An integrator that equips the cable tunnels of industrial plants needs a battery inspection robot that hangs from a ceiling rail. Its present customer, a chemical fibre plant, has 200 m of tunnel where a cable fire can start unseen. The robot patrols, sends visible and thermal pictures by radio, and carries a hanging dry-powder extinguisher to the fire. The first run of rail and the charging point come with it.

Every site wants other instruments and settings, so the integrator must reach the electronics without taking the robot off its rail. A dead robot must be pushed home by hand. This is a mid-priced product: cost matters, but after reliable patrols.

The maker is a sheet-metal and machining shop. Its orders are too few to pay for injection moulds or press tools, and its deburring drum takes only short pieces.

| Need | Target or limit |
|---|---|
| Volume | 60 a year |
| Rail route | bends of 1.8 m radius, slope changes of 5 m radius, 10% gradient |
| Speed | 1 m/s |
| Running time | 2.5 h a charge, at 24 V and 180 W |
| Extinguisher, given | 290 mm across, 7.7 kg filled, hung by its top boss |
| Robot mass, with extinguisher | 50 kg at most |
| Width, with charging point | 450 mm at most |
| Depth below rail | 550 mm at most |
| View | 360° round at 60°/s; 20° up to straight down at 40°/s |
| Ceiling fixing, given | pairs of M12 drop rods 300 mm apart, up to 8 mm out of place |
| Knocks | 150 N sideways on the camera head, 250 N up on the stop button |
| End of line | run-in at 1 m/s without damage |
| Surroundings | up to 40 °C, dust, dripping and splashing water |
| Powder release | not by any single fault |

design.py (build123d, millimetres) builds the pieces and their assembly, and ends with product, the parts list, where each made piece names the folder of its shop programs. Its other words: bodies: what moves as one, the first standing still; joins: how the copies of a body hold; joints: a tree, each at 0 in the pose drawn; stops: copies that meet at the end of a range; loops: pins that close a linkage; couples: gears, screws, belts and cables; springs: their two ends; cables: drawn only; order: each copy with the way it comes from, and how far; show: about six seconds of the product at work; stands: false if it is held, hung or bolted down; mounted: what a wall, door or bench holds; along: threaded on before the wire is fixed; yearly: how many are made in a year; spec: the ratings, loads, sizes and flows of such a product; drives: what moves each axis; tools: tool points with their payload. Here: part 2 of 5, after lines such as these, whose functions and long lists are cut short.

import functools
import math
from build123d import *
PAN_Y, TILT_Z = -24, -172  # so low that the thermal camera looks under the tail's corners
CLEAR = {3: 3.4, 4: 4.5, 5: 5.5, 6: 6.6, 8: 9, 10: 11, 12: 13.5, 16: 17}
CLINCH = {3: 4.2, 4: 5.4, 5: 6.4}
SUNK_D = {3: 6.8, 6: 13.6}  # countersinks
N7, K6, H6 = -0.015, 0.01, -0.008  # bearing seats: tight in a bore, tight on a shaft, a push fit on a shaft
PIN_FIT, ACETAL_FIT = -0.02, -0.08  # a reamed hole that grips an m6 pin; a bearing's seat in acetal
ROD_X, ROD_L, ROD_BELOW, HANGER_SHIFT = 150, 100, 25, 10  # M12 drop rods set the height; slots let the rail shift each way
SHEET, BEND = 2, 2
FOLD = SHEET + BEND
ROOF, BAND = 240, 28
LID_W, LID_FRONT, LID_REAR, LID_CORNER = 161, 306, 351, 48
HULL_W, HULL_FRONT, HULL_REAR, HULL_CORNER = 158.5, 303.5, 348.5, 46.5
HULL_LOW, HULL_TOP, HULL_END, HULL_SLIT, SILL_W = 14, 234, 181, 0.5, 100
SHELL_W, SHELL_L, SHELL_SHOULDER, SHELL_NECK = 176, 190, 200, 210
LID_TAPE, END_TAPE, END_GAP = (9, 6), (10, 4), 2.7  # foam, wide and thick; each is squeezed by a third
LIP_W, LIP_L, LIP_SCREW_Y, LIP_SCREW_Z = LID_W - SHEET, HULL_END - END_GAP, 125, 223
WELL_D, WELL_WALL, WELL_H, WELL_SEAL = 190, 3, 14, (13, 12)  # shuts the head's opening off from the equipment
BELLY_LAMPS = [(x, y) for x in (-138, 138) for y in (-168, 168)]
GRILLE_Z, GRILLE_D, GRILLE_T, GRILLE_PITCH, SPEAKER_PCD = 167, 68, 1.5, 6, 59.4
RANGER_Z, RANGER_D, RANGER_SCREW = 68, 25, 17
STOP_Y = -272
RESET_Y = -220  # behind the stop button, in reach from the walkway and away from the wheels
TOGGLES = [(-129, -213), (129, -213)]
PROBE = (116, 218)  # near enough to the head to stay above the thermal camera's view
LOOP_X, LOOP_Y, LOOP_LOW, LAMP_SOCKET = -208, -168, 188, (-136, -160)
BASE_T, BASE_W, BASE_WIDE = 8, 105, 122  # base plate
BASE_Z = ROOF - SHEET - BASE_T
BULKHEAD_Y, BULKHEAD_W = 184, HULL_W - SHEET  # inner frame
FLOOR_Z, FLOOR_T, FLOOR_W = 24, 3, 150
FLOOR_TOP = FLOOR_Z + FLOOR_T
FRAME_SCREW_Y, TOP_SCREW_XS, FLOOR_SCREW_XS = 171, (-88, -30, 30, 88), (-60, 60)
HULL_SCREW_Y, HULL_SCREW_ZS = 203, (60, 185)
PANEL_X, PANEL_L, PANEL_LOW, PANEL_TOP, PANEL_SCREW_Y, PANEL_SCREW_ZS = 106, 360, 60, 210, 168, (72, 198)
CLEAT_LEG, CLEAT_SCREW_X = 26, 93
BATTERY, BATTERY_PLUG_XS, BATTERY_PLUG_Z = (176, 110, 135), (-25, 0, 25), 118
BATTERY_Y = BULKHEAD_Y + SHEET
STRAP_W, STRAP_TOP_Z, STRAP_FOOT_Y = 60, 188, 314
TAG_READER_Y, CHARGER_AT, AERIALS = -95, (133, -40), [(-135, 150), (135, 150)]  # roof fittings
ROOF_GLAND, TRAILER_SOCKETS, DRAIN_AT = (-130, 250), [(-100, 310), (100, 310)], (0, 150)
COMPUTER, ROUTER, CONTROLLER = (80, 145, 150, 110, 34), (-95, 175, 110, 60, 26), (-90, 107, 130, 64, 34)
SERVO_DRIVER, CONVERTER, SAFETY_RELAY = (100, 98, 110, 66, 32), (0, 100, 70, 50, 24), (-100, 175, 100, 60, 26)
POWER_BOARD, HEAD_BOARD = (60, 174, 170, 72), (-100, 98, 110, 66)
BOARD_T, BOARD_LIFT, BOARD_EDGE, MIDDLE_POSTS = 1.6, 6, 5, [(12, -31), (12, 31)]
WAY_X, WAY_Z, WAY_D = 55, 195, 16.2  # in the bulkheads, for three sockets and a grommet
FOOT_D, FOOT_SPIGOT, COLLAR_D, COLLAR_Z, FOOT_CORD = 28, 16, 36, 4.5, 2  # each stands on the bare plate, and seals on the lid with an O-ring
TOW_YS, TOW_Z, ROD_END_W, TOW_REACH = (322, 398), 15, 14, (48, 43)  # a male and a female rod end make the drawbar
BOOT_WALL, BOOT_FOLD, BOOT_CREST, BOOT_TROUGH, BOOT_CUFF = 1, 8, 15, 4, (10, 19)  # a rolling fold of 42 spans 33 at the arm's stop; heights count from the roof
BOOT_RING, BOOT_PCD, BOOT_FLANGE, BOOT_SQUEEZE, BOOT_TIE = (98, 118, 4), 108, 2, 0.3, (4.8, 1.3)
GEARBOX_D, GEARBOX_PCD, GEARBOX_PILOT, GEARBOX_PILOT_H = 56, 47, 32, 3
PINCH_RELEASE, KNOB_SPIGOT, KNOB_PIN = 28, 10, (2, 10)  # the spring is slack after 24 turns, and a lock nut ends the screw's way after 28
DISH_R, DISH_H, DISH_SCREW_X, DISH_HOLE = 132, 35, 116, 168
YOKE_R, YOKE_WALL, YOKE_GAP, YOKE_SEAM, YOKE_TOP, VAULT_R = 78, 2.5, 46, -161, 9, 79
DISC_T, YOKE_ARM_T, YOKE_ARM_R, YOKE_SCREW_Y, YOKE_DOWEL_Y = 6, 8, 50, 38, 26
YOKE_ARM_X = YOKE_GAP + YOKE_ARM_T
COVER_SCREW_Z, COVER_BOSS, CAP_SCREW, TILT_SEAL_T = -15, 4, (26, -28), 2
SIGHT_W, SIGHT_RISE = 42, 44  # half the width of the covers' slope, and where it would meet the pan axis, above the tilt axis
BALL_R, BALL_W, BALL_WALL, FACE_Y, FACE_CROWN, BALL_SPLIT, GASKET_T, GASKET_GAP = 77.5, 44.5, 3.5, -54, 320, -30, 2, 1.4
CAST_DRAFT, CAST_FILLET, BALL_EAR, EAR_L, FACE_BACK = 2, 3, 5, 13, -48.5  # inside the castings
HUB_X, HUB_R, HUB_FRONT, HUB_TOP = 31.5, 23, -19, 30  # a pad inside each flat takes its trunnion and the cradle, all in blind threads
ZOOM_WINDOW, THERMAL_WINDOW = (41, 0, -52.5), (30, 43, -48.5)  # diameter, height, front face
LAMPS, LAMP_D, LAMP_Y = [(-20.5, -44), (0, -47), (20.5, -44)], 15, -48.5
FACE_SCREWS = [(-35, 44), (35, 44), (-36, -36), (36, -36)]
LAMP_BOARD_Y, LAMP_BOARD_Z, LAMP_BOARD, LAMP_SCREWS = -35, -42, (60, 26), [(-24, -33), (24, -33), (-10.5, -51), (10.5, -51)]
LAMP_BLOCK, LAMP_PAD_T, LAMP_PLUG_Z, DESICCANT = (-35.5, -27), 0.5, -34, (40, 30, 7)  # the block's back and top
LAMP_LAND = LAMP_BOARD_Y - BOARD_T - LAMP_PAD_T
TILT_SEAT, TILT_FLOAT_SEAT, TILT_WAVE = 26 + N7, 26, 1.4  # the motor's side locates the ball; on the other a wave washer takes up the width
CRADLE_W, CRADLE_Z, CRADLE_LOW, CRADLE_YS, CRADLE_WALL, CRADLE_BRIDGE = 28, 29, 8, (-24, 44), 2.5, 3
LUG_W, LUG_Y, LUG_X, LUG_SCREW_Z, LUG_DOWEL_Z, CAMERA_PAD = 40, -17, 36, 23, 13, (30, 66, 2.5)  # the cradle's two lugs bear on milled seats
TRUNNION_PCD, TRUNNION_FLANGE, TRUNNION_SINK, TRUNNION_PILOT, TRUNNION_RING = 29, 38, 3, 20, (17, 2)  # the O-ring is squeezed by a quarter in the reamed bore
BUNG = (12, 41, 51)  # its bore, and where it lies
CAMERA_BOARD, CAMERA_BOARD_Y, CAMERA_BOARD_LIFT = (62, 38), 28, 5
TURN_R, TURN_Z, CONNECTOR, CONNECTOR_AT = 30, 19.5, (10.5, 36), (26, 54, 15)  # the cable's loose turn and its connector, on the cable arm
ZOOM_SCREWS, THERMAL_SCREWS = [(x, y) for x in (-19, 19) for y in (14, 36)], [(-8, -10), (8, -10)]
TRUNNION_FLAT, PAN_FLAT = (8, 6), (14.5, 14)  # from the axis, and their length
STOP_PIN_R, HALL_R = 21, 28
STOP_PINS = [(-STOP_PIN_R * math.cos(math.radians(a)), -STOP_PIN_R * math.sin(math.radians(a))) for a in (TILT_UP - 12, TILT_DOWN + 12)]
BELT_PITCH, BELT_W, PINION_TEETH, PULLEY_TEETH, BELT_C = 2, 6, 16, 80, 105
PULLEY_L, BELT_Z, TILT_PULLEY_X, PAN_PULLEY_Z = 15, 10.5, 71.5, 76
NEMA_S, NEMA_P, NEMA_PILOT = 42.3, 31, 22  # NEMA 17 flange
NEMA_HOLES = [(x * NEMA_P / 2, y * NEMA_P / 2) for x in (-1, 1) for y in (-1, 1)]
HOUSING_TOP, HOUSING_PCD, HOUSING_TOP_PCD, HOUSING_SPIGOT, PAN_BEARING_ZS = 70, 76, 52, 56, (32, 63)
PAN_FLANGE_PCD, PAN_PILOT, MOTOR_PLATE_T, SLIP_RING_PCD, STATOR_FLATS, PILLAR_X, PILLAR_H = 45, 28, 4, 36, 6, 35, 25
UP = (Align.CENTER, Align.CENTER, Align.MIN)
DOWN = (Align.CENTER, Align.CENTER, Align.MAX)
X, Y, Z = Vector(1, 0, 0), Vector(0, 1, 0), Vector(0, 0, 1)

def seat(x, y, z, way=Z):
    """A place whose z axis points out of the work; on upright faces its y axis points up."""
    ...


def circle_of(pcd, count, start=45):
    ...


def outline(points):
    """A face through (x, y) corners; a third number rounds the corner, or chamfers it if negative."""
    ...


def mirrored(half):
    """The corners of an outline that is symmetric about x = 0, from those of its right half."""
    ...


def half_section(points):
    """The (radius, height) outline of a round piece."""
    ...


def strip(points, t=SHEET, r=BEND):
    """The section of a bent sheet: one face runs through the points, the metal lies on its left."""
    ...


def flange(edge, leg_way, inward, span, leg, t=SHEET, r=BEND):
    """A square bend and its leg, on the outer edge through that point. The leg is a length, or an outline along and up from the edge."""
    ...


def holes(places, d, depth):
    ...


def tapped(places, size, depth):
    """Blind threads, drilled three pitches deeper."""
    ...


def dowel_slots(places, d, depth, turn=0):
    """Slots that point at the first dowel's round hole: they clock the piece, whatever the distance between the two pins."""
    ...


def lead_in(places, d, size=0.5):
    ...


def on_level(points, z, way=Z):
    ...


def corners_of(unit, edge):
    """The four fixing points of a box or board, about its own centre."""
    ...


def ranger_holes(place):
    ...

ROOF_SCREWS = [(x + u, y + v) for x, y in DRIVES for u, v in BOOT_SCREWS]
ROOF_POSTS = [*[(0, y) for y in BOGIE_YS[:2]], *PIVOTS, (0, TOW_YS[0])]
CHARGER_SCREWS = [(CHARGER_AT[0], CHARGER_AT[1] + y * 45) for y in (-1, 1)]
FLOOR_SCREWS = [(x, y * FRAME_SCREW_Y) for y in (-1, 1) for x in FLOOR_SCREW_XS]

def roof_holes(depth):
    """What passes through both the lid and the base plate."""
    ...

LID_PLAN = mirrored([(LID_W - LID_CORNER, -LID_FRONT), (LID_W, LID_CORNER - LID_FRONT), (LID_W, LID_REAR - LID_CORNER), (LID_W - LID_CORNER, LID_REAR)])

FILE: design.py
@functools.cache
def make_lid():
    with BuildPart() as lid:
        with BuildSketch():
            add(outline(LID_PLAN))
            offset(amount=-FOLD, kind=Kind.INTERSECTION)
        extrude(amount=-SHEET)
        for a, b in zip(LID_PLAN, LID_PLAN[1:] + LID_PLAN[:1]):
            run = Vector(*b) - Vector(*a)
            half = run.length / 2
            add(flange(Vector(*a) + run / 2, -Z, Z.cross(run.normalized()), (2.5 - half, half - 2.5), mirrored([(half - 2.5, FOLD), (half - 1.7, FOLD + 1.5), (half - 1.7, BAND)])))
        roof_holes(SHEET)
        holes(ROOF_POSTS, FOOT_D + 0.5, SHEET)
        holes(CHARGER_SCREWS, CLEAR[4], SHEET)
        holes([CHARGER_AT], 14, SHEET)
        holes(AERIALS, 8.2, SHEET)
        holes([ROOF_GLAND], 12.2, SHEET)  # M12 gland
        holes([LAMP_SOCKET, *TRAILER_SOCKETS], 10.2, SHEET)  # M8 sockets
        holes(ROOF_SCREWS, CLEAR[3], SHEET)
        holes([seat(x * LID_W, y * LIP_SCREW_Y, LIP_SCREW_Z - ROOF, X * x) for x in (-1, 1) for y in (-1, 1)], CLEAR[4], SHEET)
    return lid.part


@functools.cache
def make_shell():
    rim, sill = SHELL_W - HULL_W - END_GAP, HULL_LOW - END_GAP
    mitre = sill + 0.5
    with BuildPart() as shell:
        section = mirrored([(SHELL_W, 0), (SHELL_W, SHELL_SHOULDER), (LIP_W, SHELL_NECK), (LIP_W, HULL_TOP)])
        extrude(Plane.XZ * strip(section[4:] + section[:4]), amount=LIP_L, both=True)  # with the lips that tuck under the lid
        short = Vector(*section[2]) + (Vector(*section[1]) - Vector(*section[2])).normalized() * 3.7
        section = mirrored(section[:2] + [(short.X, short.Y)])
        for y in (-1, 1):
            extrude(Plane.XZ.offset(y * LIP_L) * strip(section[3:] + section[:3]), amount=SHELL_L - FOLD - LIP_L, dir=Y * -y)
        low, high, wide = FOLD + 2, SHELL_SHOULDER - 4, SHELL_W - FOLD - 2
        side = flange((SHELL_W, -SHELL_L, 0), -X, Y, (-high, -low), [(-high, FOLD), (-low, FOLD), (-low, low), (-mitre, mitre), (-mitre, rim), (-high - 8, rim), (-high, FOLD + 1)])
        belly = flange((0, -SHELL_L, 0), Z, Y, (-wide, wide), mirrored([(wide, FOLD), (wide, low - 0.5), (SHELL_W - mitre, sill)]))
        for edge in (side, side.mirror(Plane.YZ), belly):
            add([edge, edge.mirror(Plane.XZ)])
        holes([(0, PAN_Y, SHEET)], DISH_HOLE, SHEET)
        holes(on_level(BELLY_LAMPS, SHEET), 24.3, SHEET)
        holes([(*DRAIN_AT, SHEET)], 12.2, SHEET)
        holes([(x * DISH_SCREW_X, PAN_Y, SHEET) for x in (-1, 1)], CLINCH[4], SHEET)
        holes([seat(x * LIP_W, y * LIP_SCREW_Y, LIP_SCREW_Z, X * x) for x in (-1, 1) for y in (-1, 1)], CLINCH[4], SHEET)
        holes([seat(-SHELL_W, LOOP_Y, LOOP_LOW, -X)], 8.2, SHEET)  # M8 gland
    return shell.part


@functools.cache
def hull_end(reach):
    """The black end of the hull, facing -y: one wall bent four times, with its underside folded up from the middle."""
    flat, run = HULL_W - HULL_CORNER, reach - HULL_END
    with BuildPart() as hull:
        wall = [(-HULL_W, -HULL_END), (-HULL_W, HULL_CORNER - reach), (-flat, -reach), (flat, -reach), (HULL_W, HULL_CORNER - reach), (HULL_W, -HULL_END)]
        extrude(Plane.XY.offset(HULL_LOW) * strip(wall), amount=HULL_TOP - HULL_LOW, dir=Z)
        relief = mirrored([(flat - 3, -reach - 1), (flat + 5, -reach + 1), (flat, -reach + 6)])
        extrude(Plane.XY.offset(HULL_LOW) * outline(relief), amount=FOLD, mode=Mode.SUBTRACT)
        inner = HULL_W - SHEET - HULL_SLIT
        add(flange((0, -reach, HULL_LOW), Y, Z, (3 - flat, flat - 3), mirrored([(flat - 3, FOLD), (flat + 2.2, FOLD + 1.5), (inner, HULL_CORNER + 1), (inner, run), (SILL_W + 3, run),
                                                                                (SILL_W + 3, run - FOLD - 1), (SILL_W, run - FOLD - 1), (SILL_W, run - FOLD)])))
        add(flange((0, -HULL_END, HULL_LOW), Z, -Y, (-SILL_W, SILL_W), FLOOR_Z - HULL_LOW))  # props the underside on the floor against a slap on the stop button
        holes([seat(x * HULL_W, -HULL_SCREW_Y, z, X * x) for x in (-1, 1) for z in HULL_SCREW_ZS], CLEAR[4], SHEET)
    return hull.part


def make_nose():
    with BuildPart() as nose:
        add(hull_end(HULL_FRONT))
        ranger_holes(seat(0, -HULL_FRONT, RANGER_Z, -Y))
        holes([seat(0, -HULL_FRONT, GRILLE_Z, -Y)], 50, SHEET)
        holes([seat(x, -HULL_FRONT, GRILLE_Z + z, -Y) for x, z in circle_of(SPEAKER_PCD, 4, 0)], CLEAR[3], SHEET)
        holes([(0, STOP_Y, HULL_LOW + SHEET)], 16.2, SHEET)  # 16 mm stop button
        holes([(0, RESET_Y, HULL_LOW + SHEET)], 16.2, SHEET)  # 16 mm push button
        holes(on_level(TOGGLES, HULL_LOW + SHEET), 6.2, SHEET)
    return nose.part


def make_tail():
    with BuildPart() as tail:
        add(hull_end(HULL_REAR))
        holes([(-PROBE[0], -PROBE[1], HULL_LOW + SHEET)], 20.3, SHEET)
    return tail.part


def corner_weld(cover, core, low, high):
    """The filler that closes a folded cover between two corners of a box; the cover's bends lie round the core."""
    with BuildPart() as weld:
        add(offset(core, FOLD, mode=Mode.PRIVATE))
        add(offset(core, BEND, mode=Mode.PRIVATE), mode=Mode.SUBTRACT)
        with Locations(low):
            Box(*(Vector(high) - Vector(low)), align=Align.MIN, mode=Mode.INTERSECT)
        add(cover, mode=Mode.SUBTRACT)
    return weld.part


def make_lid_weld():  # at the first corner; the eight are alike
    (x, y), plan = LID_PLAN[0], offset(outline(LID_PLAN), -FOLD, kind=Kind.INTERSECTION)
    return corner_weld(make_lid(), extrude(Pos(0, 0, -FOLD) * plan, -BAND), (x - 8, y - 1, -BAND), (x + 8, y + 8, 1))


def shell_weld(side, low, high):
    section = offset(outline(mirrored([(SHELL_W, 0), (SHELL_W, SHELL_SHOULDER), (2 * LIP_W - SHELL_W, 2 * SHELL_NECK - SHELL_SHOULDER)])), -FOLD, kind=Kind.INTERSECTION)
    near, far = sorted((side * (HULL_W + END_GAP), side * (SHELL_W + 1)))
    return corner_weld(make_shell(), extrude(Plane.XZ * section, SHELL_L - FOLD, both=True), (near, -SHELL_L - 1, low), (far, FOLD - SHELL_L, high))


def make_mitre_weld(side):
    return shell_weld(side, -1, HULL_LOW)


def make_shoulder_weld(side):
    return shell_weld(side, SHELL_SHOULDER - 10, SHELL_NECK)


def make_hull_weld(side):  # round the underside's slanted edge; the slits along its sides stay open, as drains
    flat = HULL_W - HULL_CORNER
    plan = mirrored([(flat, -HULL_FRONT, FOLD), (HULL_W, HULL_CORNER - HULL_FRONT, FOLD), (HULL_W, -HULL_END)])
    with BuildPart() as weld:
        extrude(Plane.XY.offset(HULL_LOW) * outline(plan), amount=FOLD)
        extrude(Plane.XY.offset(HULL_LOW + SHEET) * offset(outline(plan), -SHEET, mode=Mode.PRIVATE), amount=FOLD, mode=Mode.SUBTRACT)
        with Locations((side * (flat + HULL_CORNER / 2 - 1), HULL_CORNER / 2 - HULL_FRONT, HULL_LOW)):
            Box(HULL_CORNER + 4, HULL_CORNER + 6, 3 * FOLD, mode=Mode.INTERSECT)
        add(hull_end(HULL_FRONT), mode=Mode.SUBTRACT)
    return weld.part


def make_grille():
    with BuildPart() as grille:
        Cylinder(GRILLE_D / 2, GRILLE_T, align=UP)
        grid = [(i * GRILLE_PITCH, j * GRILLE_PITCH) for i in range(-4, 5) for j in range(-4, 5)]
        holes(on_level([p for p in grid if math.hypot(*p) < 23], GRILLE_T), 4, GRILLE_T)
        holes(on_level(circle_of(SPEAKER_PCD, 4, 0), GRILLE_T), CLEAR[3], GRILLE_T)
    return grille.part


def make_bulkhead():  # drawn as the front one
    face, wide = -BULKHEAD_Y - SHEET, BULKHEAD_W - FOLD
    with BuildPart() as bulkhead:
        with BuildSketch(Plane.XZ.offset(BULKHEAD_Y)):
            add(outline(mirrored([(BASE_W, FLOOR_TOP + FOLD), (BASE_W + 6, 40), (wide, 40), (wide, 208), (BASE_W + 10, 208), (BASE_W, BASE_Z - FOLD)])))
            with Locations((0, 108)):
                RectangleRounded(150, 120, 20, mode=Mode.SUBTRACT)
        extrude(amount=SHEET)
        add(flange((0, face, BASE_Z), Y, -Z, (-BASE_W, BASE_W), 26))
        add(flange((0, face, FLOOR_TOP), Y, Z, (-BASE_W, BASE_W), 26))
        for x in (-1, 1):
            add(flange((x * BULKHEAD_W, -BULKHEAD_Y, 124), -Y, X * -x, (-84, 84), 30))
        holes([(x, -FRAME_SCREW_Y, BASE_Z) for x in TOP_SCREW_XS], CLEAR[5], SHEET)
        holes([(x, -FRAME_SCREW_Y, FLOOR_TOP + SHEET) for x in TOP_SCREW_XS], 10, SHEET)  # the driver reaches the top screws through these
        holes([(x, -FRAME_SCREW_Y, FLOOR_TOP + SHEET) for x in FLOOR_SCREW_XS], CLINCH[5], SHEET)
        holes([seat(x * BULKHEAD_W, -HULL_SCREW_Y, z, X * x) for x in (-1, 1) for z in HULL_SCREW_ZS], CLINCH[4], SHEET)
        holes([seat(x * CLEAT_SCREW_X, face, z, -Y) for x in (-1, 1) for z in PANEL_SCREW_ZS], CLEAR[4], SHEET)
        holes([seat(0, face, STRAP_TOP_Z, -Y)], CLINCH[5], SHEET)
        holes([seat(x * WAY_X, face, WAY_Z, -Y) for x in (-1, 1)], WAY_D, SHEET)
    return bulkhead.part


def make_floor():
    fold, tray = 2 * FLOOR_T, BATTERY[0] / 2 + 0.5 + FLOOR_T
    middle = BATTERY_Y + BATTERY[1] / 2 + 5
    with BuildPart() as floor:
        plan = [(BASE_W, -BULKHEAD_Y, 5), (BASE_W + 10, -140, 5), (FLOOR_W - fold, -140), (FLOOR_W - fold, 140), (BASE_W + 10, 140, 5), (BASE_W, BULKHEAD_Y, 5), (tray - fold, middle - 52), (tray - fold, STRAP_FOOT_Y + 12, 5)]
        extrude(outline(mirrored(plan)), amount=FLOOR_T)
        for x in (-1, 1):
            add(flange((x * FLOOR_W, 0, 0), Z, X * -x, (-140, 140), 20, FLOOR_T, FLOOR_T))
            add(flange((x * tray, middle + 14, 0), Z, X * -x, (-55, 55), 20, FLOOR_T, FLOOR_T))
        holes([(0, PAN_Y, FLOOR_T)], HOUSING_SPIGOT + 0.3, FLOOR_T)
        holes([(x, y + PAN_Y, FLOOR_T) for x, y in circle_of(HOUSING_PCD, 4)], CLEAR[6], FLOOR_T)
        holes(on_level(FLOOR_SCREWS, FLOOR_T), CLEAR[5], FLOOR_T)
        holes([(0, STRAP_FOOT_Y, FLOOR_T)], CLINCH[5], FLOOR_T)
    return floor.part


def make_battery_strap():
    top, back = FLOOR_TOP + BATTERY[2], BATTERY_Y + BATTERY[1]
    with BuildPart() as strap:
        extrude(Plane.YZ * strip([(BATTERY_Y, STRAP_TOP_Z + 10), (BATTERY_Y, top), (back, top), (back, FLOOR_TOP), (STRAP_FOOT_Y + 10, FLOOR_TOP)]), amount=STRAP_W / 2, both=True)
        holes([seat(0, BATTERY_Y, STRAP_TOP_Z, -Y), seat(0, STRAP_FOOT_Y, FLOOR_TOP, -Z)], CLEAR[5], SHEET)
    return strap.part


def fixings(units, edge):
    return [(unit[0] + x, unit[1] + y) for unit in units for x, y in corners_of(unit, edge)]


BOARD_POSTS = fixings([POWER_BOARD, HEAD_BOARD], BOARD_EDGE) + [(POWER_BOARD[0] + x, POWER_BOARD[1] + y) for x, y in MIDDLE_POSTS]


def make_panel_cleat():  # drawn where a panel sees it, at its +x end
    corner = [(BULKHEAD_Y, -SHEET - CLEAT_LEG), (BULKHEAD_Y, -SHEET), (BULKHEAD_Y - CLEAT_LEG, -SHEET)]
    with BuildPart() as cleat:
        extrude(Plane.XZ.offset(-PANEL_LOW) * strip(corner), amount=PANEL_TOP - PANEL_LOW, dir=Y)
        holes([(PANEL_SCREW_Y, y, -SHEET) for y in PANEL_SCREW_ZS] + [seat(BULKHEAD_Y, y, CLEAT_SCREW_X - PANEL_X, X) for y in PANEL_SCREW_ZS], CLINCH[4], SHEET)
    return cleat.part


PANEL_SCREWS = [(x * PANEL_SCREW_Y, y) for x in (-1, 1) for y in PANEL_SCREW_ZS]
DRIVE_UNITS, COMPUTER_UNITS = [SERVO_DRIVER, CONVERTER, SAFETY_RELAY], [COMPUTER, ROUTER, CONTROLLER]


def equipment_panel(units):
    """A flat panel that lifts off its cleats sideways, with the cables passing round it; z = 0 is the face that carries the equipment."""
    with BuildPart() as panel:
        extrude(outline(mirrored([(PANEL_L / 2, PANEL_LOW, 5), (PANEL_L / 2, PANEL_TOP, 5)])), amount=-SHEET)
        holes(PANEL_SCREWS, 5, SHEET)
        holes(fixings(units, 10), CLEAR[4], SHEET)
    return panel.part


def make_drive_panel():
    with BuildPart() as panel:
        add(equipment_panel(DRIVE_UNITS))
        holes(BOARD_POSTS, CLINCH[3], SHEET)
    return panel.part


def make_computer_panel():
    return equipment_panel(COMPUTER_UNITS)


def bare_board(unit, posts=()):
    with BuildPart() as board:
        with BuildSketch():
            RectangleRounded(*unit[2:], 2)
        extrude(amount=BOARD_T)
        holes(on_level([*corners_of(unit, BOARD_EDGE), *posts], BOARD_T), 3.2, BOARD_T)
    return board.part


def make_power_board():
    return bare_board(POWER_BOARD, MIDDLE_POSTS)


def make_head_board():
    return bare_board(HEAD_BOARD)


# ================================================================ pan joint; heights count from the belly
def make_head_base():
    bore = YOKE_R + 2
    with BuildPart() as base:
        skin = [(bore, SHEET), (bore, -DISH_H, 1), (bore + 9, -DISH_H, 8), (DISH_R - 12, -15, 60), (DISH_R, -4, 4), (DISH_R, 0)]
        room = [(DISH_R - 3, 0), (DISH_R - 3, -2.8), (DISH_R - 14, -12.5, 57), (bore + 8, 3 - DISH_H, 5), (bore + 2.7, 3 - DISH_H, 1), (bore + 2.7, SHEET)]
        rib = Plane.XZ * outline([(bore + 1, 0), (bore + 1, 2 - DISH_H), (bore + 8, 2 - DISH_H), (DISH_R - 13, -13.5), (DISH_R - 2, -3), (DISH_R - 2, 0)])
        with Locations([(x * DISH_SCREW_X, 0, 0) for x in (-1, 1)]):
            Cylinder(6.5, DISH_H, align=DOWN)
        revolve(rib, Axis.Z, mode=Mode.INTERSECT)  # the screw bosses end in the skin, as the ribs do
        revolve(half_section(skin + room), Axis.Z)
        for turn in range(30, 360, 60):
            extrude(Rot(0, 0, turn) * rib, amount=1, both=True)
        holes([(x * DISH_SCREW_X, 0, 0) for x in (-1, 1)], 5.2, 20)  # wide, to centre it on the yoke
        holes([(x * DISH_SCREW_X, 0, -9) for x in (-1, 1)], 9, 20)
    return base.part


def make_well_collar():
    with BuildPart() as collar:
        Cylinder(WELL_D / 2, WELL_H, align=UP)
        holes([(0, 0, WELL_H)], WELL_D - 2 * WELL_WALL, WELL_H)
    return collar.part


def make_well_seal():  # as cut; the collar sinks a third of the way into it
    (wide, thick), middle = WELL_SEAL, WELL_D - WELL_WALL
    with BuildPart() as seal:
        Cylinder((middle + wide) / 2, thick, align=UP)
        holes([(0, 0, thick)], middle - wide, thick)
    return seal.part


def make_pan_housing():
    low, ledge, r = FLOOR_Z - 1, PAN_BEARING_ZS[0], (42 + N7) / 2
    with BuildPart() as housing:
        revolve(half_section([(23.5, low, -0.8), (HOUSING_SPIGOT / 2, low, -0.5), (HOUSING_SPIGOT / 2, FLOOR_TOP), (45, FLOOR_TOP, -0.5), (45, FLOOR_TOP + 9, -0.5), (31, FLOOR_TOP + 9, 2), (31, HOUSING_TOP, -0.5),
                              (r, HOUSING_TOP, -0.5), (r, ledge), (19.5, ledge), (19.5, low + 7), (23.5, low + 7)]), Axis.Z)  # seats of two 6806 bearings, seal 35 x 47
        holes(on_level(circle_of(HOUSING_PCD, 4), FLOOR_TOP + 9), 6, 9)
        tapped(on_level(circle_of(HOUSING_TOP_PCD, 4), HOUSING_TOP), 4, 10)
    return housing.part


def make_bearing_spacer():
    length = PAN_BEARING_ZS[1] - PAN_BEARING_ZS[0] - 7
    with BuildPart() as spacer:
        revolve(half_section([(19, 0), (20.9, 0, -0.3), (20.9, length, -0.3), (19, length)]), Axis.Z)
    return spacer.part


def make_pan_shaft():
    face, shoulder, top, r = YOKE_TOP + DISC_T, PAN_BEARING_ZS[0], PAN_PULLEY_Z + PULLEY_L - 1, (30 + H6) / 2
    with BuildPart() as shaft:
        revolve(half_section([(11.5, face - 4, -0.5), (PAN_PILOT / 2 - 0.02, face - 4, -0.5), (PAN_PILOT / 2 - 0.02, face), (28, face, -0.5), (28, face + 5, -0.5), (17.5, face + 5), (17.5, shoulder - 1.5), (16.7, shoulder),
                              (r, shoulder), (r, HOUSING_TOP), (14.3, HOUSING_TOP), (14.3, HOUSING_TOP + 1.6), (r, HOUSING_TOP + 1.6), (r, top, -0.8), (11.5, top, -0.5)]), Axis.Z)  # seal land, 6806 seats, DIN 471 groove
        holes(on_level(circle_of(PAN_FLANGE_PCD, 4), face + 5), CLEAR[4], 5)
        with Locations((0, -PAN_FLAT[0] - 2, top)):
            Box(20, 4, PAN_FLAT[1], align=DOWN, mode=Mode.SUBTRACT)  # flat for the pulley's set screw
    return shaft.part


def motor_slots(centre):
    """Slots for a NEMA 17 flange, in which the motor slides along y to tighten its belt."""
    with BuildSketch() as slots:
        with Locations(centre):
            SlotCenterToCenter(3, NEMA_PILOT + 0.3, rotation=90)
            with Locations(*NEMA_HOLES):
                SlotCenterToCenter(3, CLEAR[3], rotation=90)
    return slots.sketch


def make_motor_plate():
    with BuildPart() as plate:
        extrude(outline(mirrored([(26, -BELT_C - 26, 5), (26, -60, 20), (PILLAR_X + 7, -20, 20), (PILLAR_X + 7, 20, 15), (15, 42, 10)])), amount=MOTOR_PLATE_T)
        extrude(motor_slots((0, -BELT_C)), amount=MOTOR_PLATE_T, mode=Mode.SUBTRACT)
        holes([(0, 0, MOTOR_PLATE_T)], 40, MOTOR_PLATE_T)  # its rim holds the upper bearing down
        holes(on_level(circle_of(HOUSING_TOP_PCD, 4), MOTOR_PLATE_T), CLEAR[4], MOTOR_PLATE_T)
        holes(on_level([(-PILLAR_X, 0), (PILLAR_X, 0), (0, HALL_R + 4)], MOTOR_PLATE_T), 3, MOTOR_PLATE_T)
    return plate.part


def make_torque_arm():  # a fork that slides onto the stator's flats from the side, under its leads, and keeps it from turning
    end, jaw = PILLAR_X + 8, STATOR_FLATS / 2 + 0.2
    with BuildPart() as arm:
        extrude(outline(mirrored([(12, -14, 10), (end, -6, 5), (end, 8, 5), (jaw, 8, -1), (jaw, -4.2, 1)])), amount=SHEET)
        holes([(x * PILLAR_X, 0, SHEET) for x in (-1, 1)], CLEAR[3], SHEET)
    return arm.part


# ================================================================ yoke
ARM_MIDDLE = YOKE_GAP + YOKE_ARM_T / 2
YOKE_SCREWS = [(x * ARM_MIDDLE, y * YOKE_SCREW_Y) for x in (1, -1) for y in (-1, 1)]
YOKE_DOWELS = [(x * ARM_MIDDLE, y * YOKE_DOWEL_Y) for x in (1, -1) for y in (-1, 1)]
CLIP_SCREW = (CONNECTOR_AT[0] - 12, CONNECTOR_AT[1])
COVER_SCREWS = [seat(x * ARM_MIDDLE, -YOKE_ARM_R - COVER_BOSS, COVER_SCREW_Z, -Y) for x in (-1, 1)]  # behind the head base


def make_yoke_disc():
    with BuildPart() as disc:
        Cylinder(YOKE_R, DISC_T, align=UP)
        holes([(0, 0, DISC_T)], PAN_PILOT, DISC_T)  # H7
        lead_in([(0, 0, DISC_T)], PAN_PILOT)
        holes(on_level(circle_of(PAN_FLANGE_PCD, 4), DISC_T), 4, DISC_T)
        holes(on_level(YOKE_SCREWS, DISC_T), CLEAR[4], DISC_T)
        holes(on_level(YOKE_DOWELS[::2], DISC_T), 3, DISC_T)  # H7
        dowel_slots(on_level(YOKE_DOWELS[1::2], DISC_T), 3, DISC_T, 90)
    return disc.part


def yoke_arm(seat_d, seat_depth):
    """The tilt axis is z, the inner face z = 0, and y points up."""
    top = YOKE_TOP - TILT_Z
    with BuildPart() as arm:
        with BuildSketch():
            Circle(YOKE_ARM_R)
            Rectangle(2 * YOKE_ARM_R, top, align=(Align.CENTER, Align.MIN))
        extrude(amount=YOKE_ARM_T)
        holes([seat(0, 0, 0, -Z)], seat_d, seat_depth)  # 6803 bearing
        holes([seat(0, 0, 0, -Z)], 23, YOKE_ARM_T)
        lead_in([seat(0, 0, 0, -Z)], seat_d, 0.3)
        holes([(x * CAP_SCREW[0], CAP_SCREW[1], YOKE_ARM_T) for x in (-1, 1)], 3, YOKE_ARM_T)
        tapped([seat(x * YOKE_SCREW_Y, top, YOKE_ARM_T / 2, Y) for x in (-1, 1)], 4, 12)
        holes([seat(x * YOKE_DOWEL_Y, top, YOKE_ARM_T / 2, Y) for x in (-1, 1)], 3 + PIN_FIT, 8)
        tapped([seat(x * YOKE_ARM_R, COVER_SCREW_Z - TILT_Z, YOKE_ARM_T / 2, X * x) for x in (-1, 1)], 3, 8)
    return arm.part


def make_motor_arm():
    with BuildPart() as arm:
        add(yoke_arm(TILT_SEAT, 5))
        extrude(motor_slots((0, BELT_C)), amount=YOKE_ARM_T, mode=Mode.SUBTRACT)
    return arm.part


def make_cable_arm():
    with BuildPart() as arm:
        add(yoke_arm(TILT_FLOAT_SEAT, 5 + TILT_WAVE))
        holes([(0, BELT_C - 4, YOKE_ARM_T)], 30, YOKE_ARM_T)  # cable way
        holes([(-y, z, YOKE_ARM_T) for y, z in STOP_PINS], 4 + PIN_FIT, YOKE_ARM_T)
        holes([(-HALL_R, 0, YOKE_ARM_T), (*CLIP_SCREW, YOKE_ARM_T)], 3, YOKE_ARM_T)
    return arm.part


def vault(more=0.0):
    """The section of the opening between the cheeks, in which the ball turns."""
    with BuildSketch(Plane.XZ) as opening:
        with Locations((0, TILT_Z)):
            Circle(VAULT_R + more)
            Rectangle(2 * (YOKE_GAP + more), 2 * YOKE_R + 20, mode=Mode.INTERSECT)
        fillet([v for v in opening.vertices() if v.Y > TILT_Z and abs(v.X) > 1], 3 + more)
    return opening.sketch


def sight(more=0.0):
    """The side view of the room under the covers' slope of 45 degrees, through which the thermal camera looks up."""
    low, floor, far = TILT_Z + SIGHT_RISE + more * math.sqrt(2), TILT_Z + 50, YOKE_R + 2
    return Plane.YZ * outline([(-far, floor), (low - floor, floor), (-far, low + far)])


def make_yoke_cover():  # front and rear are alike
    with BuildPart() as room:
        with Locations((0, 0, YOKE_SEAM - 1)):
            Cylinder(YOKE_R - YOKE_WALL, YOKE_TOP - YOKE_SEAM + 2, align=UP)
        extrude(vault(YOKE_WALL), amount=YOKE_R + 1, both=True, mode=Mode.SUBTRACT)
        extrude(sight(YOKE_WALL), amount=SIGHT_W + YOKE_WALL, both=True, mode=Mode.SUBTRACT)
    with BuildPart() as bosses:
        with Locations([place * Pos(0, 0, -COVER_BOSS) for place in COVER_SCREWS]):
            Cylinder(5.5, 16, align=UP)
        Cylinder(YOKE_R - 1, -2 * TILT_Z, mode=Mode.INTERSECT)
    with BuildPart() as cover:
        with Locations((0, 0, YOKE_SEAM)):
            Cylinder(YOKE_R, YOKE_TOP - YOKE_SEAM, align=UP)
        extrude(vault(), amount=YOKE_R + 1, both=True, mode=Mode.SUBTRACT)
        extrude(sight(), amount=SIGHT_W, both=True, mode=Mode.SUBTRACT)
        add(room.part, mode=Mode.SUBTRACT)
        with Locations([(x * ARM_MIDDLE, 0, 0) for x in (-1, 1)]):
            Box(YOKE_ARM_T + 0.8, 2 * YOKE_ARM_R + 0.8, -4 * TILT_Z, mode=Mode.SUBTRACT)
        split(bisect_by=Plane.XZ.offset(0.3), keep=Keep.TOP)
        add(bosses.part)
        holes(COVER_SCREWS, CLEAR[3], COVER_BOSS)
        holes([place * Pos(0, 0, 12) for place in COVER_SCREWS], 6.4, 12)
    return cover.part


def cheek_skin(radius):
    with BuildPart() as skin:
        with BuildSketch(Plane.XZ):
            Circle(radius)
            Rectangle(2 * radius, YOKE_SEAM - TILT_Z - 0.6, align=(Align.CENTER, Align.MIN))
            with Locations((0, YOKE_SEAM - TILT_Z - 0.6)):
                Rectangle(radius + 1, 2 * radius, align=(Align.MIN, Align.MAX), mode=Mode.INTERSECT)
        revolve(axis=Axis.Z)
    return skin.part.rotate(Axis.Z, 180)


def make_cheek_cap():  # about the tilt axis, on the +x side
    screws = [seat(YOKE_ARM_X, y * CAP_SCREW[0], CAP_SCREW[1], -X) for y in (-1, 1)]
    with BuildPart() as room:
        add(cheek_skin(YOKE_R - YOKE_WALL))
        split(bisect_by=Plane.YZ.offset(YOKE_GAP + YOKE_WALL), keep=Keep.TOP)
        with BuildSketch(Plane.YZ):  # the arm passes through the inner wall
            SlotCenterPoint((0, 25), (0, 50), 2 * YOKE_ARM_R + 0.8)
        extrude(amount=YOKE_ARM_X)
        with Locations(*screws):
            Cylinder(5, 25, align=DOWN, mode=Mode.SUBTRACT)
    with BuildPart() as cap:
        add(cheek_skin(YOKE_R))
        split(bisect_by=Plane.YZ.offset(YOKE_GAP), keep=Keep.TOP)
        add(room.part, mode=Mode.SUBTRACT)
        holes(screws, CLEAR[3], 25)
        holes([place * Pos(0, 0, -6) for place in screws], 6.4, 20)
    return cap.part


# ================================================================ camera ball, about the tilt axis; it looks along -y
@functools.cache
def ball_body(wall=0.0):
    """A ball with a gently crowned face."""
    with BuildPart() as ball:
        with BuildSketch() as section:
            Circle(BALL_R - wall)
            with Locations((0, FACE_Y + FACE_CROWN)):
                Circle(FACE_CROWN - wall, mode=Mode.INTERSECT)
            Rectangle(BALL_R + 1, 3 * BALL_R, align=(Align.MIN, Align.CENTER), mode=Mode.INTERSECT)
            fillet([v for v in section.vertices() if v.X > 10 and v.Y < -10], 7 - wall)
        revolve(axis=Axis.Y)
    return ball.part


def between_flats(width, y=0, draft=0):
    """The room between two flat sides, which lie that far from the middle at y, and close in from there by the draft."""
    narrow = width - BALL_R * math.tan(math.radians(draft))
    corners = [(narrow, y - BALL_R), *[(width, y)] * bool(draft), (narrow, y + BALL_R)]
    return extrude(outline(mirrored(corners)), amount=BALL_R + 1, both=True, mode=Mode.PRIVATE)


def on_face(points, y):
    return [seat(x, y, z, -Y) for x, z in points]


def ear(x, z):
    """The outline of the lug that a face screw stands in; it widens toward the flat side."""
    tip, root = x - math.copysign(BALL_EAR, x), math.copysign(BALL_W + 4, x)
    return outline([(root, z - BALL_EAR - 1), (tip, z - BALL_EAR, BALL_EAR - 0.5), (tip, z + BALL_EAR, BALL_EAR - 0.5), (root, z + BALL_EAR + 1)])


def lamp_board_outline(play=0.0, above=0.0):
    w, h = LAMP_BOARD[0] / 2 + play, LAMP_BOARD[1] / 2 + play
    return mirrored([(w - 5, -h), (w, 5 - h), (w, h + above)])


LAMP_POCKET = outline([(x, z + LAMP_BOARD_Z, 4.5) for x, z in lamp_board_outline(0.5, 7)])

@functools.cache
def front_room():
    """The hollow of the front casting, which draws out rearward."""
    (block_y, block_z), (d, z, y) = LAMP_BLOCK, THERMAL_WINDOW
    with BuildPart() as room:
        add(ball_body(BALL_WALL))
        with Locations((0, FACE_BACK, 0)):
            Box(2 * BALL_R, BALL_SPLIT + 4 - FACE_BACK, 2 * BALL_R, align=(Align.CENTER, Align.MIN, Align.CENTER), mode=Mode.INTERSECT)
        block = [(block_y, -BALL_R), (block_y, block_z, CAST_FILLET), (FACE_Y, block_z + 2), (FACE_Y, -BALL_R)]
        extrude(Plane.YZ * outline(block), amount=BALL_R, both=True, mode=Mode.SUBTRACT)
        add(between_flats(BALL_W - BALL_WALL, BALL_SPLIT + 4, CAST_DRAFT), mode=Mode.INTERSECT)
        flats, under = room.faces().filter_by(lambda face: abs(face.normal_at().X) > 0.99), room.edges().filter_by(lambda edge: edge.center().Z < block_z + 3)
        corners = [edge for face in flats for edge in face.edges()] + [edge for edge in under if edge.center().Y < FACE_BACK + 2 or edge.center().Z < LAMP_BOARD_Z - LAMP_BOARD[1] / 2]
        fillet([edge for edge in set(corners) if edge.center().Y < BALL_SPLIT + 3], CAST_FILLET - 0.5)
        for screw in FACE_SCREWS:
            extrude(Plane.XZ.offset(-BALL_SPLIT - 4) * ear(*screw), amount=BALL_SPLIT + 4 - FACE_Y, dir=-Y, taper=-CAST_DRAFT, mode=Mode.SUBTRACT)
        with Locations(on_face([(0, z)], y + 4.5)):
            Cone(d / 2 + 1.5, d / 2 + 6.5, 10, align=UP, mode=Mode.SUBTRACT)
    return room.part


def brow():  # keeps the lamps' glare off the window; a rib as wide as sand fills
    with BuildPart() as rib:
        with BuildSketch(Plane.XZ.offset(-FACE_Y - 3.5)):
            add(strip([(-26, -34), (-21, -30), (21, -30), (26, -34)], 2.8, 3))
        extrude(amount=3.7)
    return rib.part


def make_ball_front():
    back = BALL_SPLIT - GASKET_GAP
    with BuildPart() as front:
        add([ball_body(), brow()])
        add(between_flats(BALL_W), mode=Mode.INTERSECT)
        add(front_room(), mode=Mode.SUBTRACT)
        split(bisect_by=Plane.XZ.offset(-back), keep=Keep.TOP)
        with Locations(on_face(FACE_SCREWS, BALL_SPLIT)):  # these stop the screws at the gasket's squeeze
            Cylinder(3, GASKET_GAP, align=UP)
        extrude(Plane.XZ.offset(-LAMP_LAND) * LAMP_POCKET, amount=back - LAMP_LAND, dir=Y, mode=Mode.SUBTRACT)  # the lamp board's heat passes into this land
        tapped([seat(x, LAMP_LAND, z, Y) for x, z in LAMP_SCREWS], 3, 7)
        for d, z, y in (ZOOM_WINDOW, THERMAL_WINDOW):
            holes(on_face([(0, z)], y - 8), d + 0.4, 10)
            holes(on_face([(0, z)], y), d - 5, 10)
        holes(on_face(LAMPS, LAMP_Y - 8), LAMP_D + 0.4, 10)
        holes(on_face(LAMPS, LAMP_Y), LAMP_D - 2, LAMP_LAND - LAMP_Y)
        holes(on_face(FACE_SCREWS, FACE_Y), CLEAR[3], 30)
        holes(on_face(FACE_SCREWS, FACE_Y), 6.8, -FACE_Y - 45)
    return front.part


@functools.cache
def rear_room():
    """The hollow of the rear casting; it is a sand core, whose box parts between the flats."""
    wall = BALL_W - BALL_WALL
    with BuildPart() as hub:
        plan = outline([(HUB_FRONT, -HUB_R, 15), (HUB_R, -HUB_R, HUB_R - 1), (HUB_R, HUB_TOP, HUB_R - 1), (HUB_FRONT, HUB_TOP, 6)])
        extrude(Plane.YZ.offset(HUB_X) * plan, amount=BALL_W - HUB_X, dir=X, taper=-CAST_DRAFT)
        fillet(hub.faces().sort_by(Axis.X)[0].edges(), 5)
    with BuildPart() as room:
        Sphere(BALL_R - BALL_WALL, rotation=(90, 0, 0))
        add(between_flats(wall), mode=Mode.INTERSECT)
        add([hub.part, hub.part.mirror(Plane.YZ)], mode=Mode.SUBTRACT)
        fillet([edge for side in (0, -1) for edge in room.faces().filter_by(Plane.YZ).sort_by(Axis.X)[side].edges()], CAST_FILLET)
        for screw in FACE_SCREWS:
            extrude(Plane.XZ.offset(-BALL_SPLIT - EAR_L) * ear(*screw), amount=BALL_R, dir=-Y, mode=Mode.SUBTRACT)
    return room.part


BALL_SIDES = [seat(x * BALL_W, 0, 0, X * x) for x in (-1, 1)]
TRUNNION_SCREWS = circle_of(TRUNNION_PCD, 3, 90)
LUG_SCREWS, LUG_DOWELS = ([(x * LUG_X, z) for x in (-1, 1)] for z in (LUG_SCREW_Z, LUG_DOWEL_Z))
LUG_SEAT_W = 10
LUG_SEATS = [[(x * (LUG_W + 0.5 - LUG_SEAT_W / 2), z) for z in (CRADLE_LOW, HUB_TOP + 1)] for x in (-1, 1)]


def make_ball_rear():  # no hole but the two sealed bores goes through it
    with BuildPart() as rear:
        add(ball_body())
        add(between_flats(BALL_W), mode=Mode.INTERSECT)
        add(rear_room(), mode=Mode.SUBTRACT)
        split(bisect_by=Plane.XZ.offset(-BALL_SPLIT), keep=Keep.BOTTOM)
        holes(BALL_SIDES[:1], TRUNNION_PILOT, 2 * BALL_W)  # H7, reamed in line for the trunnions and their O-rings
        holes(BALL_SIDES, TRUNNION_FLANGE + 0.4, TRUNNION_SINK)
        floors = [side * Pos(0, 0, -TRUNNION_SINK) for side in BALL_SIDES]
        lead_in(floors, TRUNNION_PILOT, 0.8)
        tapped([floor * Pos(x, y) for floor in floors for x, y in TRUNNION_SCREWS], 3, 6)
        with BuildSketch(Plane.XZ.offset(-LUG_Y)):
            for low, high in LUG_SEATS:
                SlotCenterPoint((Vector(low) + Vector(high)) / 2, high, LUG_SEAT_W)
        extrude(amount=LUG_Y - BALL_SPLIT, mode=Mode.SUBTRACT)
        tapped(on_face(LUG_SCREWS, LUG_Y), 4, 10.5)
        holes(on_face(LUG_DOWELS, LUG_Y), 3 + PIN_FIT, 6)
        holes(on_face(LUG_DOWELS, LUG_Y), 2.8, 7.2)
        tapped(on_face(FACE_SCREWS, BALL_SPLIT), 3, 7)
    return rear.part


def make_ball_gasket():
    rim = math.sqrt(BALL_R**2 - BALL_SPLIT**2) - 0.4
    with BuildSketch() as opening:
        Circle(rim - BALL_WALL)
        Rectangle(2 * (BALL_W - BALL_WALL), 2 * rim, mode=Mode.INTERSECT)
        add([ear(*screw) for screw in FACE_SCREWS], mode=Mode.SUBTRACT)
    with BuildPart() as gasket:
        with BuildSketch():
            Circle(rim)
            Rectangle(2 * BALL_W - 0.4, 2 * rim + 1, mode=Mode.INTERSECT)
            add(opening.sketch, mode=Mode.SUBTRACT)
        extrude(amount=GASKET_T)
        holes(on_level(FACE_SCREWS, GASKET_T), 6.2, GASKET_T)
    return gasket.part


def make_cradle():  # carries the cameras, and leads their heat through its lugs into the ball
    front, rear = CRADLE_YS
    with BuildPart() as cradle:
        extrude(Plane.XY.offset(CRADLE_LOW) * outline(mirrored([(LUG_W, front), (LUG_W, LUG_Y), (CRADLE_W, LUG_Y, 4.2), (CRADLE_W, rear)])), amount=CRADLE_Z - CRADLE_LOW)
        with Locations((0, 0, CRADLE_Z - CRADLE_BRIDGE)):
            Box(2 * (CRADLE_W - CRADLE_WALL), 3 * rear, CRADLE_Z - CRADLE_LOW, align=DOWN, mode=Mode.SUBTRACT)
        holes(on_face(LUG_SCREWS, front), CLEAR[4], LUG_Y - front)
        holes(on_face(LUG_DOWELS[:1], front), 3, LUG_Y - front)  # H7
        dowel_slots(on_face(LUG_DOWELS[1:], front), 3, LUG_Y - front)
        holes(on_level(ZOOM_SCREWS, CRADLE_Z), CLEAR[3], CRADLE_BRIDGE)
        with Locations(on_level(THERMAL_SCREWS, CRADLE_Z - CRADLE_BRIDGE, -Z)):
            CounterSinkHole(CLEAR[3] / 2, SUNK_D[3] / 2, CRADLE_BRIDGE, 90)
    return cradle.part


TRUNNION_START, TRUNNION_SEAT = HUB_X + 1.5, BALL_W - TRUNNION_SINK
RING_GROOVE = (TRUNNION_START + 2, TRUNNION_START + 4.7)


def trunnion(end):
    """Along z from the ball's middle: pilot with an O-ring's groove, flange, shoulder and the seat of a 6803 bearing."""
    pilot, rim, root, journal = (TRUNNION_PILOT + H6) / 2, TRUNNION_FLANGE / 2, TRUNNION_RING[0] / 2, (17 + H6) / 2
    with BuildPart() as shaft:
        revolve(half_section([(0, TRUNNION_START), (pilot, TRUNNION_START, -0.5), (pilot, RING_GROOVE[0]), (root, RING_GROOVE[0]), (root, RING_GROOVE[1]), (pilot, RING_GROOVE[1]), (pilot, TRUNNION_SEAT),
                              (rim, TRUNNION_SEAT, -0.3), (rim, BALL_W, -0.3), (9.6, BALL_W), (9.6, YOKE_GAP), (journal, YOKE_GAP), (journal, end, -0.5), (0, end)]), Axis.Z)
        with Locations(on_level(TRUNNION_SCREWS, BALL_W)):
            CounterSinkHole(CLEAR[3] / 2, SUNK_D[3] / 2, TRUNNION_SINK, 90)
        with Locations((0, TRUNNION_FLAT[0] + 2, end)):
            Box(12, 4, TRUNNION_FLAT[1], align=DOWN, mode=Mode.SUBTRACT)  # flat for a set screw
    return shaft.part


def make_drive_trunnion():
    return trunnion(TILT_PULLEY_X - 0.5)


def make_cable_trunnion():  # the connector passes through it, and a split bung then seals and grips the cable
    end, (bore, _, depth) = YOKE_ARM_X + 7.5, BUNG
    inner, outer = [seat(0, 0, TRUNNION_START, -Z)], [(0, 0, end)]
    with BuildPart() as shaft:
        add(trunnion(end))
        holes(outer, 11, end)
        holes(inner, bore, depth - TRUNNION_START)
        lead_in(outer, 11, 1)
        lead_in(inner, bore)
    return shaft.part


def make_stop_collar():
    with BuildPart() as collar:
        revolve(half_section([(8.52, 0, -0.3), (16, 0, -0.3), (16, 7, -0.3), (8.52, 7, -0.3)]), Axis.Z)
        holes([seat(0, 16, 3.5, Y)], 4, 9)
        holes([seat(16, 0, 3.5, X)], 4 + PIN_FIT, 9)  # for the stop finger
        holes([seat(-16, 0, 3.5, -X)], 3.1, 2)  # for the home magnet
    return collar.part


def make_tilt_seal():  # as cut; soft felt, squeezed by a quarter, and narrow so that it drags little
    with BuildPart() as seal:
        Cylinder(26.5, TILT_SEAL_T, align=UP)
        holes([(0, 0, TILT_SEAL_T)], 46, TILT_SEAL_T)
    return seal.part


def lamp_plate(thickness):
    with BuildPart() as plate:
        extrude(outline(lamp_board_outline()), amount=thickness)
        holes([(x, z - LAMP_BOARD_Z, thickness) for x, z in LAMP_SCREWS], 3.2, thickness)
    return plate.part


def make_lamp_board():
    return lamp_plate(BOARD_T)


def make_lamp_pad():  # filled silicone of 3 W/m K: it passes the heat from the board's copper to the casting, and insulates
    with BuildPart() as pad:
        add(lamp_plate(LAMP_PAD_T))
        holes([(x, z - LAMP_BOARD_Z, LAMP_PAD_T) for x, z in LAMPS], 10, LAMP_PAD_T)
    return pad.part


def make_camera_board():
    with BuildPart() as board:
        with BuildSketch():
            RectangleRounded(*CAMERA_BOARD, 2)
        extrude(amount=BOARD_T)
        holes([(x, y - CAMERA_BOARD_Y, BOARD_T) for x, y in ZOOM_SCREWS], 3.2, BOARD_T)
    return board.part


# ================================================================ standard parts
def shank(d, length):
    return [(0, -length), (d / 2, -length, -0.1 * d), (d / 2, 0)]


def key_socket(top, across, depth):
    with BuildSketch(Plane.XY.offset(top)) as socket:
        RegularPolygon(across / 2, 6, major_radius=False)
    extrude(socket.sketch, amount=-depth, mode=Mode.SUBTRACT)


@functools.cache
def make_cap_screw(d, length):  # ISO 4762
    head, across = {3: (5.5, 2.5), 4: (7, 3), 5: (8.5, 4), 6: (10, 5), 8: (13, 6), 10: (16, 8)}[d]
    with BuildPart() as screw:
        revolve(half_section(shank(d, length) + [(head / 2, 0), (head / 2, d, -0.1 * d), (0, d)]), Axis.Z)
        key_socket(d, across, 0.55 * d)
    return screw.part


@functools.cache
def make_button_screw(d, length):  # ISO 7380
    head, across = {3: (5.7, 2), 4: (7.6, 2.5), 5: (9.5, 3), 6: (10.5, 4)}[d]
    with BuildPart() as screw:
        revolve(half_section(shank(d, length) + [(head / 2, 0), (head / 2, 0.1 * d), (0.36 * head, 0.42 * d, 0.5 * d), (0.24 * head, 0.55 * d), (0, 0.55 * d)]), Axis.Z)
        key_socket(0.55 * d, across, 0.35 * d)
    return screw.part


@functools.cache
def make_sunk_screw(d, length):  # ISO 10642
    with BuildPart() as screw:
        revolve(half_section(shank(d, length)[:2] + [(d / 2, -0.62 * d), (1.12 * d, 0), (0, 0)]), Axis.Z)
        key_socket(0, 2 * d / 3, 0.37 * d)
    return screw.part


def make_drop_rod():  # M12
    with BuildPart() as rod:
        revolve(half_section(shank(12, ROD_L)[:2] + [(6, 0, -1.2), (0, 0)]), Axis.Z)
    return rod.part


@functools.cache
def make_set_screw(d, length):  # ISO 4026
    with BuildPart() as screw:
        revolve(half_section(shank(d, length) + [(0, 0)]), Axis.Z)
        key_socket(0, d / 2, 0.4 * length)
    return screw.part


@functools.cache
def make_shoulder_screw(length):  # ISO 7379, 8 x M6
    with BuildPart() as screw:
        revolve(half_section(shank(6, 11) + [(4, 0), (4, length), (6.5, length), (6.5, length + 5.5, -0.5), (0, length + 5.5)]), Axis.Z)
        key_socket(length + 5.5, 4, 3.3)
    return screw.part


@functools.cache
def make_nut(d, across, high):
    with BuildPart() as nut:
        with BuildSketch():
            RegularPolygon(across / 2, 6, major_radius=False)
            Circle(d / 2, mode=Mode.SUBTRACT)
        extrude(amount=high)
    return nut.part


@functools.cache
def make_lock_nut(d):  # ISO 7040
    across, hexagon, high = {3: (5.5, 2.4, 4), 5: (8, 4.7, 6.2), 6: (10, 5.2, 7), 8: (13, 6.8, 9.2), 10: (16, 8.4, 11.4), 16: (24, 14.8, 19.6)}[d]
    with BuildPart() as nut:
        add(make_nut(d, across, hexagon))
        revolve(half_section([(d / 2, hexagon), (0.47 * across, hexagon), (0.4 * across, high), (d / 2, high)]), Axis.Z)
    return nut.part


@functools.cache
def make_ring(bore, d, high):  # washers, magnets, panes
    with BuildPart() as ring:
        revolve(half_section([(bore / 2, 0), (d / 2, 0), (d / 2, high), (bore / 2, high)]), Axis.Z)
    return ring.part


@functools.cache
def make_dowel(d, length):  # ISO 2338, ISO 8734
    with BuildPart() as pin:
        revolve(half_section([(0, 0), (d / 2, 0, -0.3), (d / 2, length, -0.3), (0, length)]), Axis.Z)
    return pin.part


@functools.cache
def make_clinch_nut(d):
    body, high = {3: (6.3, 1.5), 4: (7.9, 2), 5: (8.7, 2)}[d]
    with BuildPart() as nut:
        revolve(half_section([(d / 2, -0.9), (CLINCH[d] / 2, -0.9), (CLINCH[d] / 2, 0), (body / 2, 0), (body / 2, high), (d / 2, high)]), Axis.Z)
    return nut.part


@functools.cache
def make_inner_ring(bore, d, width):
    with BuildPart() as ring:
        revolve(half_section([(bore / 2, 0, -0.3), (0.34 * bore + 0.16 * d, 0), (0.34 * bore + 0.16 * d, width), (bore / 2, width, -0.3)]), Axis.Z)
    return ring.part


@functools.cache
def make_outer_ring(bore, d, width):  # with its balls and seals
    inner, race = 0.34 * bore + 0.16 * d + 0.05, 0.14 * bore + 0.36 * d
    with BuildPart() as ring:
        revolve(half_section([(inner, 0.4), (race, 0.4), (race, 0), (d / 2, 0, -0.3), (d / 2, width, -0.3), (race, width), (race, width - 0.4), (inner, width - 0.4)]), Axis.Z)
    return ring.part


@functools.cache
def make_circlip(groove, t, back, lug):  # DIN 471, as it sits in its groove
    with BuildPart() as ring:
        with BuildSketch():
            with Locations((0, 0.2 * back)):
                Circle(groove / 2 + 0.8 * back)
            Rectangle(2.6 * lug, groove / 2 + lug, align=(Align.CENTER, Align.MAX))
            Circle(groove / 2 + lug, mode=Mode.INTERSECT)
            Circle(groove / 2, mode=Mode.SUBTRACT)
            Rectangle(0.7 * lug, groove, align=(Align.CENTER, Align.MAX), mode=Mode.SUBTRACT)
            with Locations([(x * 0.82 * lug, -math.sqrt((groove / 2 + 0.55 * lug) ** 2 - (0.82 * lug) ** 2)) for x in (-1, 1)]):
                Circle(0.22 * lug, mode=Mode.SUBTRACT)
        extrude(amount=t)
    return ring.part


def make_bush(bore, d, length, rim, rim_t):  # flanged
    with BuildPart() as bush:
        revolve(half_section([(bore / 2 + 0.02, rim_t - length), (d / 2, rim_t - length, -0.3), (d / 2, 0), (rim / 2, 0), (rim / 2, rim_t), (bore / 2 + 0.02, rim_t)]), Axis.Z)
    return bush.part


@functools.cache
def make_o_ring(bore, cord):
    with BuildPart() as ring:
        Torus((bore + cord) / 2, cord / 2)
    return ring.part


@functools.cache
def make_wave_washer(bore, d, t, high):  # three waves, at its working height
    wave = (high - t) / 2
    rims = [Edge.make_spline([(x, y, wave + wave * math.cos(3 * math.atan2(y, x))) for x, y in circle_of(size, 36, 0)], periodic=True) for size in (bore, d)]
    with BuildPart() as washer:
        extrude(Face.make_surface_from_curves(*rims), amount=t, dir=Z)
    return washer.part


def make_rod_end(male):  # M10; the bolt stands along z, and the shank points to +y
    reach = TOW_REACH[not male]
    with BuildPart() as end:
        Cylinder(14, 10.5)
        fillet(end.edges().filter_by(GeomType.CIRCLE), 1.5)
        revolve(outline([(0, 10), (3, 10), (5, 15), (5, reach, -0.8), (0, reach)] if male else [(0, 10), (4.5, 10), (4.5, 14.5), (7.5, 19), (7.5, reach), (0, reach)]), Axis.Y)
        if not male:
            with BuildSketch(seat(0, reach, 0, Y)):
                RegularPolygon(8.5, 6, major_radius=False)
            extrude(amount=-6.5)
            holes([seat(0, reach, 0, Y)], 10, 20)
        Sphere(9.55, mode=Mode.SUBTRACT)
    return end.part


@functools.cache
def make_rod_end_ball():
    with BuildPart() as ball:
        Sphere(9.52)
        Box(20, 20, ROD_END_W, mode=Mode.INTERSECT)
        Cylinder(5, ROD_END_W, mode=Mode.SUBTRACT)
    return ball.part


def make_star_knob():  # DIN 6336, 32, with a plain bush of 6; it is drilled for its pin together with the screw
    with BuildPart() as knob:
        with BuildSketch(Plane.XY.offset(10)) as star:
            Circle(16)
            with PolarLocations(18, 7):
                Circle(4.8, mode=Mode.SUBTRACT)
            fillet(star.vertices(), 2)
        extrude(amount=11)
        Cylinder(6, 10, align=UP)
        holes([seat(0, 0, 0, -Z)], 6, 12)
        holes([seat(6, 0, KNOB_SPIGOT / 2, X)], KNOB_PIN[0], 12)
    return knob.part


def make_spring_pin(d, length):  # ISO 8752, as fitted
    with BuildPart() as pin:
        revolve(half_section([(0.3 * d, -length / 2), (d / 2, -length / 2, -0.1 * d), (d / 2, length / 2, -0.1 * d), (0.3 * d, length / 2)]), Axis.Z)
        Box(0.12 * d, d, length, align=(Align.CENTER, Align.MAX, Align.CENTER), mode=Mode.SUBTRACT)
    return pin.part


def make_boot_tie():  # drawn tight, with its tail cut off; the head lies at +y
    (wide, thick), r = BOOT_TIE, GEARBOX_D / 2 + BOOT_WALL - 0.15
    with BuildPart() as tie:
        Cylinder(r + thick, wide)
        with Locations((0, r + 0.5, 0)):
            Box(8, 5, wide + 1.5, align=(Align.CENTER, Align.MIN, Align.CENTER))
        Cylinder(r, 2 * wide, mode=Mode.SUBTRACT)
    return tie.part
